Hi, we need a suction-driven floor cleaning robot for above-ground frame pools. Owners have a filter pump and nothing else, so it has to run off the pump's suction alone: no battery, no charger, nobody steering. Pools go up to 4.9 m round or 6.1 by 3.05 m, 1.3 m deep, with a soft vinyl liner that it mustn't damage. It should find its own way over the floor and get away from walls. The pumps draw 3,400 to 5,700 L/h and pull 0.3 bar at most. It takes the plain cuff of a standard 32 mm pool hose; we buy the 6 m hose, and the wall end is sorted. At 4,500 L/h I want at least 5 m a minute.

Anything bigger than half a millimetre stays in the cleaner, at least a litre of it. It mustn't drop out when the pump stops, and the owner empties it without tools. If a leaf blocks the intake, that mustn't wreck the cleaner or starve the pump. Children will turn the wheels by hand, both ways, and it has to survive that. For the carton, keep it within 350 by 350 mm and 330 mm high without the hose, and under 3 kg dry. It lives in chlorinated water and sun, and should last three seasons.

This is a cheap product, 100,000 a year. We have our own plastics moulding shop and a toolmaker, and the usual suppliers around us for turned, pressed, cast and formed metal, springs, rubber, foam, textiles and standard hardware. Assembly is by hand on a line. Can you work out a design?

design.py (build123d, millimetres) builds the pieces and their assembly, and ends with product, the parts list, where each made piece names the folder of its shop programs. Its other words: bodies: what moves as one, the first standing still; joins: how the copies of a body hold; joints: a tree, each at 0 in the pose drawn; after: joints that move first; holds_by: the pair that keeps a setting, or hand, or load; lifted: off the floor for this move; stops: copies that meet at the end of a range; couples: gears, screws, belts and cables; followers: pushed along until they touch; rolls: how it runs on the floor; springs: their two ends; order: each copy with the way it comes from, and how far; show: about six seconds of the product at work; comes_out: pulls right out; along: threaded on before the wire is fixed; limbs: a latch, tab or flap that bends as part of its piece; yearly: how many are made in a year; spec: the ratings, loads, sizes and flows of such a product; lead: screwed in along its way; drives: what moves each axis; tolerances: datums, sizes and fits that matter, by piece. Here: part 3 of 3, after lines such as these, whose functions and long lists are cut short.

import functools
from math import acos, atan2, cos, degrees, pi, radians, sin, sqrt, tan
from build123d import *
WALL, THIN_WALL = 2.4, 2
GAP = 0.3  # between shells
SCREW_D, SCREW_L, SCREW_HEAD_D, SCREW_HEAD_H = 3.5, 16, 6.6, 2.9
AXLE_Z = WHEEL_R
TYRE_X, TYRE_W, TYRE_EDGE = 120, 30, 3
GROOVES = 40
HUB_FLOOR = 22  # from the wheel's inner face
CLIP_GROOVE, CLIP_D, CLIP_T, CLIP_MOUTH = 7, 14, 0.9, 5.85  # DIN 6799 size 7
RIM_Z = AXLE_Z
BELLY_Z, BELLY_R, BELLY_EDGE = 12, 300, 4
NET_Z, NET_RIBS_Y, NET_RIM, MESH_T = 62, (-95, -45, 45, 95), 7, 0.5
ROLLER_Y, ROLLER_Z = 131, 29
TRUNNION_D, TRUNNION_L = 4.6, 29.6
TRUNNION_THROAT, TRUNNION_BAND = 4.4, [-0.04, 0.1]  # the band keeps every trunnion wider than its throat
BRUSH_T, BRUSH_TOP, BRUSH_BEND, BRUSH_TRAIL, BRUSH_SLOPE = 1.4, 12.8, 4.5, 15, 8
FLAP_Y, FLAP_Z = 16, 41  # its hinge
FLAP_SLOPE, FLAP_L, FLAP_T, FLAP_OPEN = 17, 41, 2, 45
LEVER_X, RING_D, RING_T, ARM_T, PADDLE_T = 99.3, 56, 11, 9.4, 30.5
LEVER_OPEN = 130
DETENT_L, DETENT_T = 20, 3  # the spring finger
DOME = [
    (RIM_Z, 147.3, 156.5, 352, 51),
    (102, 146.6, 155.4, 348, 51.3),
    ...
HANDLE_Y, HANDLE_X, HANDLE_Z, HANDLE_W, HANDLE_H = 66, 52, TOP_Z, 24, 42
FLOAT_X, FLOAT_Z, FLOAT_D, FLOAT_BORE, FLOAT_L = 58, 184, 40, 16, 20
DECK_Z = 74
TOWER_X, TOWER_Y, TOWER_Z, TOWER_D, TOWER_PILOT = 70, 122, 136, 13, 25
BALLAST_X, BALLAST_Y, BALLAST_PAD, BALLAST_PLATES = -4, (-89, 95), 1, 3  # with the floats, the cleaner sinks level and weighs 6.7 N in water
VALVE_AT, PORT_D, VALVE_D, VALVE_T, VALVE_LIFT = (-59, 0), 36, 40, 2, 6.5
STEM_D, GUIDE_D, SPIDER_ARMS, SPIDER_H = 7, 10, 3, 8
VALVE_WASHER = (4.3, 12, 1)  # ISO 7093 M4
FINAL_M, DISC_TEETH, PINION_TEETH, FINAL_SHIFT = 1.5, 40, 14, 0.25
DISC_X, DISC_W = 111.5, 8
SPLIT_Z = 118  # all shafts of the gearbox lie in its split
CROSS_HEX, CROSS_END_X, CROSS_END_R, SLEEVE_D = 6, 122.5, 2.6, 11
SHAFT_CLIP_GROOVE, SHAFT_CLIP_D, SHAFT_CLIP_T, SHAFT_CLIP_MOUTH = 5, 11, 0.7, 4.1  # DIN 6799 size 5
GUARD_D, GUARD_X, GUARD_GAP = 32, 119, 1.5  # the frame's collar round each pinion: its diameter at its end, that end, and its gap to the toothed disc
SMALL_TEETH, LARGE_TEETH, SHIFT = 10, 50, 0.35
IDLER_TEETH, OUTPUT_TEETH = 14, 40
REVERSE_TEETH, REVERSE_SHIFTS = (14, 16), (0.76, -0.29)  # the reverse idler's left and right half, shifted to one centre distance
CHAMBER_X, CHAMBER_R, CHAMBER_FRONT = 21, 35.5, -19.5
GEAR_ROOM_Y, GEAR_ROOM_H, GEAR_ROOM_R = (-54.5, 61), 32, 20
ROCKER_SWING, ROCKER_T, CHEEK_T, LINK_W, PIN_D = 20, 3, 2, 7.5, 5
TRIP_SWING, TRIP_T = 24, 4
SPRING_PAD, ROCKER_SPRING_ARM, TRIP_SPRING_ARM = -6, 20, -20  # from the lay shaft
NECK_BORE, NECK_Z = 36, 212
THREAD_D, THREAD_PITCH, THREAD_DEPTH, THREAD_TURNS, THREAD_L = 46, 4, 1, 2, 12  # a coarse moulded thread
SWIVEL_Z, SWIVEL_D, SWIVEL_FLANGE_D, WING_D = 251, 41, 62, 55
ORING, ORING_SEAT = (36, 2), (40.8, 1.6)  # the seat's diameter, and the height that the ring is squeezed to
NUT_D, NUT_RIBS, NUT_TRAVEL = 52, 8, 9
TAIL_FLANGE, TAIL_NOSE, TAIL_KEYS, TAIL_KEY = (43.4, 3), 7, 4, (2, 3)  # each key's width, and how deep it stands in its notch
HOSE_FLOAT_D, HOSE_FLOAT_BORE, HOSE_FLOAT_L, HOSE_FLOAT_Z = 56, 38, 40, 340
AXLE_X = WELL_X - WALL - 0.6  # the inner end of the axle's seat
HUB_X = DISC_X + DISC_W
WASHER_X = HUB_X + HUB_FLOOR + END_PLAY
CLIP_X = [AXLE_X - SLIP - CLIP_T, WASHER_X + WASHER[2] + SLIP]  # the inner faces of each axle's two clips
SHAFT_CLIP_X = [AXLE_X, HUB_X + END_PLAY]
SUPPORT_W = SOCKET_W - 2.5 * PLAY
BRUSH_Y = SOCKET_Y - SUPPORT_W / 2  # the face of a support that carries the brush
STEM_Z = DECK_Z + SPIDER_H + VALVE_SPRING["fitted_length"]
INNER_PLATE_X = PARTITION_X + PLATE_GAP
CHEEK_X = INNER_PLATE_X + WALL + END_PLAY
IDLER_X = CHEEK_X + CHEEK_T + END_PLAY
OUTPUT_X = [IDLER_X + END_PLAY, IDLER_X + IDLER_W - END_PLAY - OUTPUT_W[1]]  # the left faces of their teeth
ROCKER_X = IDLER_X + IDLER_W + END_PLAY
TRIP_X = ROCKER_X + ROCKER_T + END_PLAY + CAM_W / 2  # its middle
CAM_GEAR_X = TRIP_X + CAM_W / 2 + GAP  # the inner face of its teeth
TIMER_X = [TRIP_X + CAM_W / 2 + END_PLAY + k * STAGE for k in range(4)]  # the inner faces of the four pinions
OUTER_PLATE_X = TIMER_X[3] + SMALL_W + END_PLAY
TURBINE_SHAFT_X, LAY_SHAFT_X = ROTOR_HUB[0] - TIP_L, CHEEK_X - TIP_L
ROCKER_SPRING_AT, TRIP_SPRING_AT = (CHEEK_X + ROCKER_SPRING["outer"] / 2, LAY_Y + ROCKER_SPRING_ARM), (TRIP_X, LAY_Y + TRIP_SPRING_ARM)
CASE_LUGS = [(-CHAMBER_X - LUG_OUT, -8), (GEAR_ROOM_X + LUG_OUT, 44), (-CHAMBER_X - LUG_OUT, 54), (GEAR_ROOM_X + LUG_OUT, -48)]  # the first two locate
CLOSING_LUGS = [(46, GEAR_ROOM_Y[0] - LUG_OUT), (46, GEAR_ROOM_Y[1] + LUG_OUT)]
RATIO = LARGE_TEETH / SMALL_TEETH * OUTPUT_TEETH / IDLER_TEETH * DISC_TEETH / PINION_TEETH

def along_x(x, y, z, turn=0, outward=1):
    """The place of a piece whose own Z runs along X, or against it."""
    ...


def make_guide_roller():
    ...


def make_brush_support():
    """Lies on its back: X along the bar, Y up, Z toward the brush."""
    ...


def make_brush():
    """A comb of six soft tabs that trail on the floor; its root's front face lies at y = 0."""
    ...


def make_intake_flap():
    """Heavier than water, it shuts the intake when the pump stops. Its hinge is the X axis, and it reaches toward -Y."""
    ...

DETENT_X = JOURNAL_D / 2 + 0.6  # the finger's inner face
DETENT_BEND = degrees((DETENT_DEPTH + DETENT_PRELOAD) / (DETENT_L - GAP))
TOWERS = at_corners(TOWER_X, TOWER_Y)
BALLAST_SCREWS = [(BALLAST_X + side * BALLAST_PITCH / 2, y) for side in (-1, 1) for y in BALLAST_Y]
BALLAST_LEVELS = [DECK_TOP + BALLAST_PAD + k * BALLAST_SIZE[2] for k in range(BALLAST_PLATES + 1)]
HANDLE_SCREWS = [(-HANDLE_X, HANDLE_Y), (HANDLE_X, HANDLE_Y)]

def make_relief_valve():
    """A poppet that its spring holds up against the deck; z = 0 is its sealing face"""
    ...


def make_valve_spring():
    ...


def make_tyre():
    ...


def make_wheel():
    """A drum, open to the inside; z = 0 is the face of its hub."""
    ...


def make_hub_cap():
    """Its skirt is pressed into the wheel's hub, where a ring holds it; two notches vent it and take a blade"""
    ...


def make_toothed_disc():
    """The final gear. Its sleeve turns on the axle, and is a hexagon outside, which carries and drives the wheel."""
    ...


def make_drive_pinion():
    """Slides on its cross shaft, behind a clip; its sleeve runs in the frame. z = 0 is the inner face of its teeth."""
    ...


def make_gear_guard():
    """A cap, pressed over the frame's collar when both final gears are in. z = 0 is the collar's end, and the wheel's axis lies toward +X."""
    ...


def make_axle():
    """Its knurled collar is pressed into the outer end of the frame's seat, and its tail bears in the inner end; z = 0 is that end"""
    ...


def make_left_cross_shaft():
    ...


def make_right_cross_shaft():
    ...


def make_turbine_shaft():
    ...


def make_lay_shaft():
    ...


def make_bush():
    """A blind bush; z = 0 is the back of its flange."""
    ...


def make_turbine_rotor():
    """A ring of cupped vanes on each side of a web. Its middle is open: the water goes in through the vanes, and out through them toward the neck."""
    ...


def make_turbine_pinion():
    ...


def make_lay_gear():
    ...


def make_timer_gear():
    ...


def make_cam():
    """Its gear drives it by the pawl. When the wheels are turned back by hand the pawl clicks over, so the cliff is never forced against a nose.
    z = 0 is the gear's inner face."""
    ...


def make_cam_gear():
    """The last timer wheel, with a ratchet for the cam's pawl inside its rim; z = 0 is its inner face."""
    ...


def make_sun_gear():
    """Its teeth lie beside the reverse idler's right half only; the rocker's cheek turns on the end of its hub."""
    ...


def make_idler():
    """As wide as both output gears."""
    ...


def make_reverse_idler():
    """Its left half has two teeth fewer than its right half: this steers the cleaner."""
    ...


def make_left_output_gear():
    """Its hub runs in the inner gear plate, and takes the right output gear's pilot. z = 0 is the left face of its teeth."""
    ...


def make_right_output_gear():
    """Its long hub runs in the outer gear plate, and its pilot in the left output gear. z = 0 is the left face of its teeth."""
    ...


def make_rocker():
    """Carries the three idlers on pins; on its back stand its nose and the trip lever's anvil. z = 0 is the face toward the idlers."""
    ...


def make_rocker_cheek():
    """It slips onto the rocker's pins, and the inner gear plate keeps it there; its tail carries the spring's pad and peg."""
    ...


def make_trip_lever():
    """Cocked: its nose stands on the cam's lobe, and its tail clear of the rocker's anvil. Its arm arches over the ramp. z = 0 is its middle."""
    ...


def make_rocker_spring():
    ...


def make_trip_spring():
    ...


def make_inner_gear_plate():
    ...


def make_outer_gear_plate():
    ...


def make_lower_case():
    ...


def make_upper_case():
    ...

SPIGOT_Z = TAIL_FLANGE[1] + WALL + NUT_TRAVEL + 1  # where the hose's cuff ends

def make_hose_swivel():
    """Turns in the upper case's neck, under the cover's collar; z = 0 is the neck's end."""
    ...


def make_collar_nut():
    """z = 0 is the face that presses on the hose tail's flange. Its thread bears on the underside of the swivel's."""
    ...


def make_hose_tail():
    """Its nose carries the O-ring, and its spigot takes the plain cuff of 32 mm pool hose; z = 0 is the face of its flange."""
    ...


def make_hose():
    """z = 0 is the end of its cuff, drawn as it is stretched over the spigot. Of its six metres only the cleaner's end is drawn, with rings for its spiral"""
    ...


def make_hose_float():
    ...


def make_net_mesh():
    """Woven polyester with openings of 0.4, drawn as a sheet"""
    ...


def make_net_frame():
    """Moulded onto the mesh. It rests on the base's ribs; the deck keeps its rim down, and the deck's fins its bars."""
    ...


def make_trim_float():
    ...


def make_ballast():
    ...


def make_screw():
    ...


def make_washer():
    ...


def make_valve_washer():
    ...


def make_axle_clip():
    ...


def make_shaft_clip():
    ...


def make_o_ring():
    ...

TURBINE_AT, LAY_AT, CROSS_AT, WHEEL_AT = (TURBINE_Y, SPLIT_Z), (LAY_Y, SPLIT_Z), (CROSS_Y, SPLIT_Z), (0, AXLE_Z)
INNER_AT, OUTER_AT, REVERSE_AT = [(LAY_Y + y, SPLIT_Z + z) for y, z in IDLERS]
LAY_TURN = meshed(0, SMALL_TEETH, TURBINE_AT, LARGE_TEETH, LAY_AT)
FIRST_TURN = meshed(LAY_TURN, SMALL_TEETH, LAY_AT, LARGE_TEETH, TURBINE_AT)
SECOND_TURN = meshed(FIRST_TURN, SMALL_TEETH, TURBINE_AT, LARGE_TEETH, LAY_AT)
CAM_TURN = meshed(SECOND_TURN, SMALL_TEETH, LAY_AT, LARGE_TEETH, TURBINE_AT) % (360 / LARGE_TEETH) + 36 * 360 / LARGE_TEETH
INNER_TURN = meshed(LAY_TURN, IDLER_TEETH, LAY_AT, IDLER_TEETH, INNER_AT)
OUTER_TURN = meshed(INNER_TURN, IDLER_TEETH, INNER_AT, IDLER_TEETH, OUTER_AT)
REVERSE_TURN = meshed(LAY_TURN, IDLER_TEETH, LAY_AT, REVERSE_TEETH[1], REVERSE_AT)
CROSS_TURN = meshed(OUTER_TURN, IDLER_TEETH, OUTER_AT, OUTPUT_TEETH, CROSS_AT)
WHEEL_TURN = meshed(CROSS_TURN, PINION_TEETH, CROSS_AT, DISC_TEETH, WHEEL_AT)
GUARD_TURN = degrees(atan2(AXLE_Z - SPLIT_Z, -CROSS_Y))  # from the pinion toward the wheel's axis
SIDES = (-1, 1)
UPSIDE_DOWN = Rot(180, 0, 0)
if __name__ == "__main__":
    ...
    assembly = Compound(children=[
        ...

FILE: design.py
        *[along_x(0, s * ROLLER_Y, ROLLER_Z) * make_guide_roller() for s in SIDES],  # Guide roller
        *[Rot(0, 0, 90 - 90 * s) * Pos(0, BRUSH_Y + SUPPORT_W, 0) * Rot(90, 0, 0) * make_brush_support() for s in SIDES],  # Brush support
        *[Pos(0, y, 0) * make_brush() for y in (-BRUSH_Y, BRUSH_Y - BRUSH_T)],  # Brush
        Pos(0, FLAP_Y, FLAP_Z) * Rot(FLAP_SLOPE, 0, 0) * make_intake_flap(),  # Intake flap-1
        Pos(0, 0, NET_Z) * make_net_frame(),  # Net frame-1
        Pos(0, 0, NET_Z) * make_net_mesh(),  # Net mesh-1
        *[along_x(s * HUB_X, *WHEEL_AT, WHEEL_TURN, s) * make_wheel() for s in SIDES],  # Wheel
        *[along_x(s * TYRE_X, *WHEEL_AT, 180 / GROOVES / 2, s) * make_tyre() for s in SIDES],  # Tyre
        *[along_x(s * (HUB_X + HUB_FLOOR), *WHEEL_AT, 0, s) * make_hub_cap() for s in SIDES],  # Hub cap
        *[along_x(s * DISC_X, *WHEEL_AT, WHEEL_TURN, s) * make_toothed_disc() for s in SIDES],  # Toothed disc
        *[along_x(s * AXLE_X, *WHEEL_AT, 0, s) * make_axle() for s in SIDES],  # Axle
        *[along_x(s * WASHER_X, *WHEEL_AT, 0, s) * make_washer() for s in SIDES],  # Washer
        *[along_x(s * x, *WHEEL_AT, -90, s) * make_axle_clip() for x in CLIP_X for s in SIDES],  # Axle clip
        *[along_x(s * DISC_X, *CROSS_AT, CROSS_TURN, s) * make_drive_pinion() for s in SIDES],  # Drive pinion
        *[along_x(s * x, *CROSS_AT, -90, s) * make_shaft_clip() for x in SHAFT_CLIP_X for s in SIDES],  # Shaft clip
        *[along_x(s * GUARD_X, *CROSS_AT, GUARD_TURN, s) * make_gear_guard() for s in SIDES],  # Gear guard
        along_x(-CROSS_END_X, *CROSS_AT, CROSS_TURN, -1) * make_left_cross_shaft(),  # Left cross shaft-1
        along_x(CROSS_END_X, *CROSS_AT, CROSS_TURN) * make_right_cross_shaft(),  # Right cross shaft-1
        along_x(OUTPUT_X[0], *CROSS_AT, CROSS_TURN) * make_left_output_gear(),  # Left output gear-1
        along_x(OUTPUT_X[1], *CROSS_AT, CROSS_TURN) * make_right_output_gear(),  # Right output gear-1
        along_x(INNER_PLATE_X + WALL, *LAY_AT) * make_inner_gear_plate(),  # Inner gear plate-1
        along_x(OUTER_PLATE_X, *LAY_AT) * make_outer_gear_plate(),  # Outer gear plate-1
        Pos(0, 0, SPLIT_Z) * make_lower_case(),  # Lower case-1
        Pos(0, 0, SPLIT_Z) * make_upper_case(),  # Upper case-1
        along_x(TURBINE_SHAFT_X, *TURBINE_AT) * make_turbine_shaft(),  # Turbine shaft-1
        along_x(0, *TURBINE_AT) * make_turbine_rotor(),  # Turbine rotor-1
        along_x(TIMER_X[3], *TURBINE_AT) * make_turbine_pinion(),  # Turbine pinion-1
        along_x(LAY_SHAFT_X, *LAY_AT, LAY_TURN) * make_lay_shaft(),  # Lay shaft-1
        along_x(TIMER_X[2], *LAY_AT, LAY_TURN) * make_lay_gear(),  # Lay gear-1
        along_x(IDLER_X, *LAY_AT, LAY_TURN) * make_sun_gear(),  # Sun gear-1
        along_x(TIMER_X[1], *TURBINE_AT, FIRST_TURN) * make_timer_gear(),  # Timer gear-1
        along_x(TIMER_X[0], *LAY_AT, SECOND_TURN) * make_timer_gear(),  # Timer gear-2
        along_x(CAM_GEAR_X, *TURBINE_AT, CAM_TURN) * make_cam_gear(),  # Cam gear-1
        along_x(CAM_GEAR_X, *TURBINE_AT, CAM_TURN) * make_cam(),  # Cam-1
        along_x(ROCKER_X, *LAY_AT) * make_rocker(),  # Rocker-1
        along_x(CHEEK_X, *LAY_AT) * make_rocker_cheek(),  # Rocker cheek-1
        *[along_x(IDLER_X, *at, turn) * make_idler() for at, turn in ((INNER_AT, INNER_TURN), (OUTER_AT, OUTER_TURN))],  # Idler
        along_x(IDLER_X, *REVERSE_AT, REVERSE_TURN) * make_reverse_idler(),  # Reverse idler-1
        along_x(TRIP_X, *LAY_AT) * make_trip_lever(),  # Trip lever-1
        Pos(*ROCKER_SPRING_AT, SPLIT_Z - GEAR_ROOM_H) * make_rocker_spring(),  # Rocker spring-1
        Pos(*TRIP_SPRING_AT, SPLIT_Z - GEAR_ROOM_H) * make_trip_spring(),  # Trip spring-1
        along_x(-CHAMBER_X, *TURBINE_AT) * make_bush(),  # Bush-1
        Pos(*VALVE_AT, DECK_Z) * make_relief_valve(),  # Relief valve-1
        Pos(*VALVE_AT, DECK_Z + SPIDER_H) * make_valve_spring(),  # Valve spring-1
        Pos(*VALVE_AT, STEM_Z) * make_valve_washer(),  # Valve washer-1
        Pos(*VALVE_AT, STEM_Z + VALVE_WASHER[2]) * make_screw(),  # Valve screw-1
        Pos(0, 0, NECK_Z) * make_hose_swivel(),  # Hose swivel-1
        Pos(0, 0, SWIVEL_Z - ORING_SEAT[1] / 2) * make_o_ring(),  # O-ring-1
        Pos(0, 0, SWIVEL_Z) * make_hose_tail(),  # Hose tail-1
        Pos(0, 0, SWIVEL_Z + TAIL_FLANGE[1]) * make_collar_nut(),  # Collar nut-1
        Pos(0, 0, SWIVEL_Z + SPIGOT_Z) * make_hose(),  # Hose-1
        Pos(0, 0, HOSE_FLOAT_Z) * make_hose_float(),  # Hose float-1
        *[Pos(s * FLOAT_X, 0, FLOAT_Z) * make_trim_float() for s in SIDES],  # Trim float
        *[Pos(BALLAST_X, y, z) * make_ballast() for z in BALLAST_LEVELS[:-1] for y in BALLAST_Y],  # Ballast
        *[Pos(*at, SPLIT_Z + WALL) * make_screw() for at in CASE_LUGS],  # Case screw
        *[Pos(*at, SPLIT_Z - WALL) * UPSIDE_DOWN * make_screw() for at in CLOSING_LUGS],  # Closing screw
        *[Pos(*at, BALLAST_LEVELS[-1]) * make_screw() for at in BALLAST_SCREWS],  # Ballast screw
        *[Pos(*at, TOWER_Z - WALL) * UPSIDE_DOWN * make_screw() for at in TOWERS],  # Cover screw
        *[Pos(*at, HANDLE_Z - WALL) * UPSIDE_DOWN * make_screw() for at in HANDLE_SCREWS],  # Handle screw
    ])


def made(name, material, finish, **more):
    return {name: {"folder": name.lower().replace(" ", "_"), "material": material, "finish": finish, **more}}


def copies(name, count):
    return [f"{name}-{k + 1}" for k in range(count)]


def hinge(name, at, on="frame", x=0, **more):
    """A joint about X that moves the body of the same name."""
    return {"name": name, "type": "hinge", "on": on, "moves": name, "at": [x, *at], "axis": [1, 0, 0], **more}


def mesh(follows, drive, driver_teeth, follower_teeth, *between):
    return {"follows": follows, "drive": drive, "ratio": -driver_teeth / follower_teeth, "between": list(between)}


def put(names, way, travel):
    return {"put": [names] if isinstance(names, str) else names, "from": way, "travel": travel}


LEFT, RIGHT, ABOVE, BELOW = [-1, 0, 0], [1, 0, 0], [0, 0, 1], [0, 0, -1]
GREY, LIGHT_GREY, DARK_GREY, WHITE, TEAL, NATURAL = "#747274 plastic", "#8c8a8c plastic", "#454345 plastic", "#f2f2f0 plastic", "#1fa9b0 plastic", "#ece6d2 plastic"
ACETAL, STAINLESS = "acetal (POM)", "stainless steel 316"
SCREW = {"bought": f"TAPPING {SCREW_D}x{SCREW_L}", "material": STAINLESS, "finish": "stainless steel"}
# At 4,500 L/h the wheels make 12 rpm with 0.4 N m between them, and run faster under less load
# In each cycle of fifteen turns of the wheels the cleaner runs 6.3 m forward and 2.4 m back, on an arc that turns it by 68 degrees
TURBINE_RPM, TURBINE_NM = 500, 0.03
WHEEL_TURNS = 360 * RATIO

product = {
    "name": "Suction-driven pool floor cleaning robot",
    "yearly": 100000,
    "pieces": {
        **made("Frame", "ABS", GREY),
        **made("Cover", "ASA", WHITE),
        **made("Handle", "ASA", TEAL),
        **made("Base", "ASA", GREY),
        **made("Left lock lever", ACETAL, TEAL),
        **made("Right lock lever", ACETAL, TEAL),
        **made("Guide roller", ACETAL, WHITE),
        **made("Brush support", ACETAL, DARK_GREY),
        **made("Brush", "TPE", WHITE),
        **made("Intake flap", ACETAL, DARK_GREY),
        **made("Net frame", "PP", WHITE),
        **made("Net mesh", "fabric", "white fabric"),
        **made("Wheel", "ASA", LIGHT_GREY),
        **made("Tyre", "TPE", "black rubber"),
        **made("Hub cap", "ASA", TEAL),
        **made("Toothed disc", ACETAL, LIGHT_GREY),
        **made("Drive pinion", ACETAL, LIGHT_GREY),
        **made("Gear guard", "ABS", GREY),
        **made("Axle", STAINLESS, "stainless steel"),
        **made("Left cross shaft", STAINLESS, "stainless steel"),
        **made("Right cross shaft", STAINLESS, "stainless steel"),
        **made("Turbine shaft", STAINLESS, "stainless steel"),
        **made("Lay shaft", STAINLESS, "stainless steel"),
        **made("Lower case", "ABS", "clear"),  # a transparent grade
        **made("Upper case", "ABS", WHITE),
        **made("Turbine rotor", ACETAL, NATURAL),
        **made("Turbine pinion", ACETAL, NATURAL),
        **made("Lay gear", ACETAL, NATURAL),
        **made("Timer gear", ACETAL, NATURAL),
        **made("Cam gear", ACETAL, NATURAL),
        **made("Cam", ACETAL, NATURAL),
        **made("Sun gear", ACETAL, NATURAL),
        **made("Idler", ACETAL, NATURAL),
        **made("Reverse idler", ACETAL, NATURAL),
        **made("Left output gear", ACETAL, NATURAL),
        **made("Right output gear", ACETAL, NATURAL),
        **made("Rocker", "PBT-GF30", DARK_GREY),
        **made("Rocker cheek", "PBT-GF30", DARK_GREY),
        **made("Trip lever", "PBT-GF30", DARK_GREY),
        **made("Rocker spring", "stainless steel 304", "stainless steel"),
        **made("Trip spring", "stainless steel 304", "stainless steel"),
        **made("Inner gear plate", ACETAL, DARK_GREY),
        **made("Outer gear plate", ACETAL, DARK_GREY),
        **made("Bush", ACETAL, DARK_GREY),
        **made("Relief valve", ACETAL, DARK_GREY),
        **made("Valve spring", "stainless steel 304", "stainless steel"),
        **made("Hose swivel", ACETAL, GREY),
        **made("Collar nut", "PP", GREY),
        **made("Hose tail", "PP", GREY),
        **made("Hose float", "foam", "#1fa9b0 foam"),
        **made("Trim float", "foam", "white foam"),
        **made("Ballast", STAINLESS, "stainless steel"),
        "Hose": {"bought": "corrugated pool hose 32 mm with plain cuffs, its last 140 mm", "material": "HDPE", "finish": WHITE, "grams": 35},
        "O-ring": {"bought": f"ORING {ORING[0]}x{ORING[1]}", "material": "rubber EPDM"},
        "Washer": {"bought": "ISO7089 M8", "material": STAINLESS, "finish": "stainless steel"},
        "Valve washer": {"bought": "ISO7093 M4", "material": STAINLESS, "finish": "stainless steel"},
        "Axle clip": {"bought": f"DIN6799 {CLIP_GROOVE}", "material": STAINLESS, "finish": "stainless steel"},
        "Shaft clip": {"bought": f"DIN6799 {SHAFT_CLIP_GROOVE}", "material": STAINLESS, "finish": "stainless steel"},
        "Case screw": SCREW, "Closing screw": SCREW, "Valve screw": SCREW, "Ballast screw": SCREW, "Cover screw": SCREW, "Handle screw": SCREW,
    },

    "bodies": {
        "frame": ["Frame-1"],
        "turbine": ["Turbine shaft-1", "Turbine rotor-1", "Turbine pinion-1"],
        "lay shaft": ["Lay shaft-1", "Lay gear-1", "Sun gear-1"],
        "first timer gear": ["Timer gear-1"],
        "second timer gear": ["Timer gear-2"],
        "cam": ["Cam gear-1", "Cam-1"],
        "rocker": ["Rocker-1", "Rocker cheek-1"],
        "inner idler": ["Idler-1"],
        "outer idler": ["Idler-2"],
        "reverse idler": ["Reverse idler-1"],
        "trip lever": ["Trip lever-1"],
        "left cross shaft": ["Left cross shaft-1", "Left output gear-1", "Drive pinion-1", "Shaft clip-1", "Shaft clip-3"],
        "right cross shaft": ["Right cross shaft-1", "Right output gear-1", "Drive pinion-2", "Shaft clip-2", "Shaft clip-4"],
        "left wheel": ["Wheel-1", "Tyre-1", "Hub cap-1", "Toothed disc-1"],
        "right wheel": ["Wheel-2", "Tyre-2", "Hub cap-2", "Toothed disc-2"],
        "left lever": ["Left lock lever-1"],
        "right lever": ["Right lock lever-1"],
        "base": ["Base-1", "Net frame-1", "Net mesh-1", *copies("Brush support", 2), *copies("Brush", 2)],
        "front roller": ["Guide roller-1"],
        "rear roller": ["Guide roller-2"],
        "flap": ["Intake flap-1"],
        "relief valve": ["Relief valve-1", "Valve washer-1", "Valve screw-1"],
        "swivel": ["Hose swivel-1", "O-ring-1", "Hose tail-1", "Hose-1", "Hose float-1"],
        "collar nut": ["Collar nut-1"],
    },
    "joins": [
        *[[f"{a}-{k}", f"{b}-{k}", how] for k in (1, 2) for a, b, how in (
            ("Tyre", "Wheel", "overmould"), ("Hub cap", "Wheel", "press"), ("Brush", "Brush support", "snap"))],
        *[[f"{a}-{k}", b, how] for k in (1, 2) for a, b, how in (
            ("Axle", "Frame-1", "press"), ("Gear guard", "Frame-1", "press"), ("Brush support", "Base-1", "snap"), ("Trim float", "Cover-1", "press"))],
        ["Inner gear plate-1", "Outer gear plate-1", "press"],
        ["Net frame-1", "Net mesh-1", "overmould"],
        ["Net frame-1", "Base-1", "rests"],
        ["Hose-1", "Hose tail-1", "press"],
        ["Hose float-1", "Hose-1", "press"],
    ],
    "joints": [
        hinge("turbine", TURBINE_AT),
        hinge("lay shaft", LAY_AT, x=IDLER_X),
        hinge("first timer gear", TURBINE_AT, x=TIMER_X[1]),
        hinge("second timer gear", LAY_AT, x=TIMER_X[0]),
        hinge("cam", TURBINE_AT, x=CAM_GEAR_X),
        hinge("rocker", LAY_AT, x=ROCKER_X, range=[0, ROCKER_SWING]),
        hinge("inner idler", INNER_AT, "rocker", IDLER_X),
        hinge("outer idler", OUTER_AT, "rocker", IDLER_X),
        hinge("reverse idler", REVERSE_AT, "rocker", IDLER_X),
        hinge("trip lever", LAY_AT, x=TRIP_X, range=[-TRIP_SWING, 0]),
        hinge("left cross shaft", CROSS_AT, x=OUTPUT_X[0]),
        hinge("right cross shaft", CROSS_AT, x=OUTPUT_X[1]),
        hinge("left wheel", WHEEL_AT, x=-HUB_X),
        hinge("right wheel", WHEEL_AT, x=HUB_X),
        hinge("left lever", WHEEL_AT, x=-LEVER_X, range=[0, LEVER_OPEN], lifted=True, holds_by=["left detent", "Frame-1"]),
        hinge("right lever", WHEEL_AT, x=LEVER_X, range=[0, LEVER_OPEN], lifted=True, holds_by=["right detent", "Frame-1"]),
        # The levers open past the floor, so the cleaner is lifted or turned over to empty it
        {"name": "base", "type": "slide", "on": "frame", "moves": "base", "at": [0, 0, RIM_Z], "axis": BELOW, "range": [0, 40],
         "after": {"left lever": LEVER_OPEN, "right lever": LEVER_OPEN}, "comes_out": True, "lifted": True},
        hinge("front roller", (-ROLLER_Y, ROLLER_Z), "base"),
        hinge("rear roller", (ROLLER_Y, ROLLER_Z), "base"),
        hinge("flap", (FLAP_Y, FLAP_Z), "base", range=[-FLAP_OPEN, 0], holds_by="load"),
        {"name": "relief valve", "type": "slide", "on": "frame", "moves": "relief valve", "at": [*VALVE_AT, DECK_Z], "axis": BELOW, "range": [0, VALVE_LIFT], "holds_by": "load"},
        {"name": "swivel", "type": "hinge", "on": "frame", "moves": "swivel", "at": [0, 0, NECK_Z], "axis": ABOVE},
        {"name": "collar nut", "type": "screw", "on": "swivel", "moves": "collar nut", "at": [0, 0, SWIVEL_Z], "axis": ABOVE, "pitch": THREAD_PITCH,
         "range": [0, 360 * NUT_TRAVEL / THREAD_PITCH], "comes_out": True},
    ],
    "stops": [
        *[{"joint": f"{side.lower()} lever", "at": at, "between": [f"{side} lock lever-1", "Base-1"]} for side in ("Left", "Right") for at in (0, LEVER_OPEN)],
        *[{"joint": "rocker", "at": at, "between": ["Rocker-1", "Outer gear plate-1"]} for at in (0, ROCKER_SWING)],
        {"joint": "trip lever", "at": -TRIP_SWING, "between": ["Trip lever-1", "Rocker-1"]},
        *[{"joint": "flap", "at": at, "between": ["Intake flap-1", "Base-1"]} for at in (0, -FLAP_OPEN)],
        {"joint": "collar nut", "at": 0, "between": ["Collar nut-1", "Hose tail-1"]},
        {"joint": "relief valve", "at": 0, "between": ["Relief valve-1", "Frame-1"]},
        {"joint": "relief valve", "at": VALVE_LIFT, "between": ["Valve washer-1", "Frame-1"]},
    ],
    "couples": [
        mesh("lay shaft", "turbine", SMALL_TEETH, LARGE_TEETH, "Lay gear-1", "Turbine pinion-1"),
        mesh("first timer gear", "lay shaft", SMALL_TEETH, LARGE_TEETH, "Timer gear-1", "Lay gear-1"),
        mesh("second timer gear", "first timer gear", SMALL_TEETH, LARGE_TEETH, "Timer gear-2", "Timer gear-1"),
        mesh("cam", "second timer gear", SMALL_TEETH, LARGE_TEETH, "Cam gear-1", "Timer gear-2"),
        mesh("inner idler", "lay shaft", IDLER_TEETH, IDLER_TEETH, "Idler-1", "Sun gear-1"),
        mesh("reverse idler", "lay shaft", IDLER_TEETH, REVERSE_TEETH[1], "Reverse idler-1", "Sun gear-1"),
        mesh("outer idler", "inner idler", IDLER_TEETH, IDLER_TEETH, "Idler-2", "Idler-1"),
        # These are the forward meshes; once the rocker has swung, the reverse idler's two halves drive the output gears instead
        *[mesh(f"{side.lower()} cross shaft", "outer idler", IDLER_TEETH, OUTPUT_TEETH, f"{side} output gear-1", "Idler-2") for side in ("Left", "Right")],
        mesh("left wheel", "left cross shaft", PINION_TEETH, DISC_TEETH, "Toothed disc-1", "Drive pinion-1"),
        mesh("right wheel", "right cross shaft", PINION_TEETH, DISC_TEETH, "Toothed disc-2", "Drive pinion-2"),
    ],
    "limbs": [{"name": f"{side.lower()} detent", "of": f"{side} lock lever-1", "axis": RIGHT, "range": [-DETENT_BEND, 0],
               "at": [way * (LEVER_X + RING_T / 2), DETENT_X + DETENT_T / 2, AXLE_Z + GAP - DETENT_L],
               "box": [[DETENT_X - 2.4, GAP - DETENT_L, -RING_T - 1], [DETENT_X + DETENT_T + 0.5, 4, RING_T + 1]]} for side, way in (("Left", -1), ("Right", 1))],
    "followers": [
        {"joint": "rocker", "between": ["Rocker-1", "Cam-1"], "toward": 1},
        {"joint": "trip lever", "between": ["Trip lever-1", "Cam-1"], "toward": -1},
        *[{"joint": f"{side.lower()} detent", "between": [f"{side.lower()} detent", "Frame-1"], "toward": 1} for side in ("Left", "Right")],
    ],
    "springs": [
        *[{"copy": copy, "from": ["frame", [*at, SPLIT_Z - GEAR_ROOM_H]], "to": [body, [*at, SPLIT_Z + SPRING_PAD]]}
          for copy, body, at in (("Rocker spring-1", "rocker", ROCKER_SPRING_AT), ("Trip spring-1", "trip lever", TRIP_SPRING_AT))],
        {"copy": "Valve spring-1", "from": ["frame", [*VALVE_AT, DECK_Z + SPIDER_H]], "to": ["relief valve", [*VALVE_AT, STEM_Z]]},
    ],
    "rolls": {"along": [0, -1, 0], "wheels": [["left wheel", "Tyre-1"], ["right wheel", "Tyre-2"]], "driven_by": "right wheel"},
    # No motor: the nozzle in the lower case and the vaned rotor are the drive
    "drives": [{"joint": "turbine", "by": ["Lower case-1", "Turbine rotor-1"], "rated": TURBINE_NM, "peak": 2 * TURBINE_NM, "speed": 6 * TURBINE_RPM}],
    "order": [
        {"put": ["Frame-1"]},
        put("Axle-1", LEFT, 25),
        put("Axle-2", RIGHT, 25),
        *[{"put": [f"Axle clip-{k}"], "path": [[0, 0, 11], [25 * way[0], 0, 0], [0, 0, 120]]} for k, way in ((1, RIGHT), (2, LEFT))],
        put("Relief valve-1", BELOW, 35),
        put("Valve spring-1", ABOVE, 120),
        put("Valve washer-1", ABOVE, 110),
        put("Valve screw-1", ABOVE, 120),
        *[put([f"Ballast-{2 * layer + k}" for k in (1, 2)], ABOVE, 130) for layer in range(BALLAST_PLATES)],
        put(copies("Ballast screw", 4), ABOVE, 135),
        # The outer plate lies on its bosses, and each piece is dropped onto the one before; the inner plate locks the stack
        {"group": "cassette", "steps": [
            {"put": ["Outer gear plate-1"]},
            put("Turbine pinion-1", LEFT, 55),
            put("Turbine shaft-1", LEFT, 60),
            put("Lay gear-1", LEFT, 100),
            put("Lay shaft-1", LEFT, 100),
            put("Timer gear-1", LEFT, 95),
            put("Timer gear-2", LEFT, 90),
            put("Cam gear-1", LEFT, 85),
            put("Cam-1", LEFT, 85),
            put("Trip lever-1", LEFT, 80),
            put("Rocker-1", LEFT, 75),
            put("Sun gear-1", LEFT, 70),
            put(["Idler-1", "Reverse idler-1"], LEFT, 70),
            put("Idler-2", LEFT, 70),
            put("Rocker cheek-1", LEFT, 60),
            put("Right output gear-1", LEFT, 105),
            put("Left output gear-1", LEFT, 60),
            put("Inner gear plate-1", LEFT, 55),
            put("Turbine rotor-1", LEFT, 50),
            put("Bush-1", LEFT, 15)]},
        # The gearbox is closed upside down, so the springs stand on their pads and press the cassette into its seats
        {"group": "gearbox", "steps": [
            {"put": ["Upper case-1"]},
            put("@cassette", BELOW, 40),
            put(["Rocker spring-1", "Trip spring-1"], BELOW, 35),
            put("Lower case-1", BELOW, 45),
            put(copies("Closing screw", len(CLOSING_LUGS)), BELOW, 60)]},
        put("@gearbox", ABOVE, 135),
        put(copies("Case screw", len(CASE_LUGS)), ABOVE, 110),
        put("Left cross shaft-1", LEFT, 145),
        put("Right cross shaft-1", RIGHT, 60),
        *[{"put": [f"Shaft clip-{k}"], "path": [[0, 0, 9], [6 * way[0], 0, 0], [0, 0, 100]]} for k, way in ((1, RIGHT), (2, LEFT))],
        put("Hose swivel-1", ABOVE, 20),
        {"group": "cover", "steps": [
            {"put": ["Cover-1"]},
            put("Handle-1", ABOVE, 30),
            put(copies("Handle screw", 2), BELOW, 130),
            put(copies("Trim float", 2), BELOW, 110)]},
        put("@cover", ABOVE, 150),
        put(copies("Cover screw", 4), BELOW, 80),
        *[{"group": f"brush {k}", "steps": [{"put": [f"Brush support-{k}"]}, put(f"Brush-{k}", [0, way, 0], 25)]} for k, way in ((1, 1), (2, -1))],
        {"group": "net", "steps": [{"put": ["Net mesh-1"]}, put("Net frame-1", ABOVE, 10)]},
        {"group": "base", "steps": [
            {"put": ["Base-1"]},
            put("Intake flap-1", ABOVE, 70),
            put(copies("Guide roller", 2), BELOW, 35),
            put("@brush 1", BELOW, 20),
            put("@brush 2", BELOW, 20),
            put("@net", ABOVE, 40)]},
        put("@base", BELOW, 40),
        *[step for k, side, way in ((1, "Left", LEFT), (2, "Right", RIGHT)) for step in (
            put(f"{side} lock lever-1", way, 55),
            put(f"Drive pinion-{k}", way, 60),
            {"put": [f"Shaft clip-{k + 2}"], "path": [[0, 0, 9], [40 * way[0], 0, 0]]},
            put(f"Toothed disc-{k}", way, 40),
            put(f"Gear guard-{k}", way, 30),
            {"group": f"wheel {k}", "steps": [{"put": [f"Wheel-{k}"]}, put(f"Tyre-{k}", way, 35)]},
            put(f"@wheel {k}", way, 35),
            put(f"Washer-{k}", way, 15),
            {"put": [f"Axle clip-{k + 2}"], "path": [[0, 0, 11], [15 * way[0], 0, 0]]},
            put(f"Hub cap-{k}", way, 15))],
        put("O-ring-1", ABOVE, 10),
        put("Hose tail-1", ABOVE, 10),
        {"put": ["Collar nut-1"], "path": [[0, 0, 3 * THREAD_PITCH], [0, 0, 50]], "lead": THREAD_PITCH, "at": [0, 0, SWIVEL_Z]},
        # The float is pushed on over the cuff
        {"group": "hose", "steps": [{"put": ["Hose-1"]}, put("Hose float-1", BELOW, 120)]},
        put("@hose", ABOVE, 35),
    ],
    "tolerances": {
        "Guide roller": {"features": [{"at": [TRUNNION_D / 2, 0, way * (TRUNNION_L / 2 - 3)], "size": TRUNNION_BAND} for way in SIDES]},
        "Intake flap": {"features": [{"at": [0, 0, TRUNNION_D / 2], "size": TRUNNION_BAND}]},
    },
    "show": [
        {"move": {"flap": -FLAP_OPEN}, "seconds": 0.5},
        {"move": {"turbine": -0.6 * WHEEL_TURNS, "swivel": 120, "front roller": 720, "rear roller": 720}, "seconds": 2.5, "steady": True},
        {"move": {"turbine": 0, "swivel": 0, "front roller": 0, "rear roller": 0}, "seconds": 2.5, "steady": True},
        {"move": {"flap": 0}, "seconds": 0.5},
    ],
    "spec": {
        "size": [2 * (TYRE_X + TYRE_W), 2 * DOME[0][2], None],
        "grams": 2650,
        "depth_m": 1.3,  # the depth of a frame pool
        "use": "outdoor, wet",
        # The pump sucks: 0.3 bar is the most that the passage lies under the pool's pressure; the relief valve keeps tray and net under 0.06.
        # The seams leak a few per cent
        "flows": [{"of": "water", "bar": 0.3, "in": [0, -5, BELLY_Z + 4], "out": [0, 0, SWIVEL_Z + 120], "open": {"flap": -FLAP_OPEN}, "bore": 10}],
    },
}
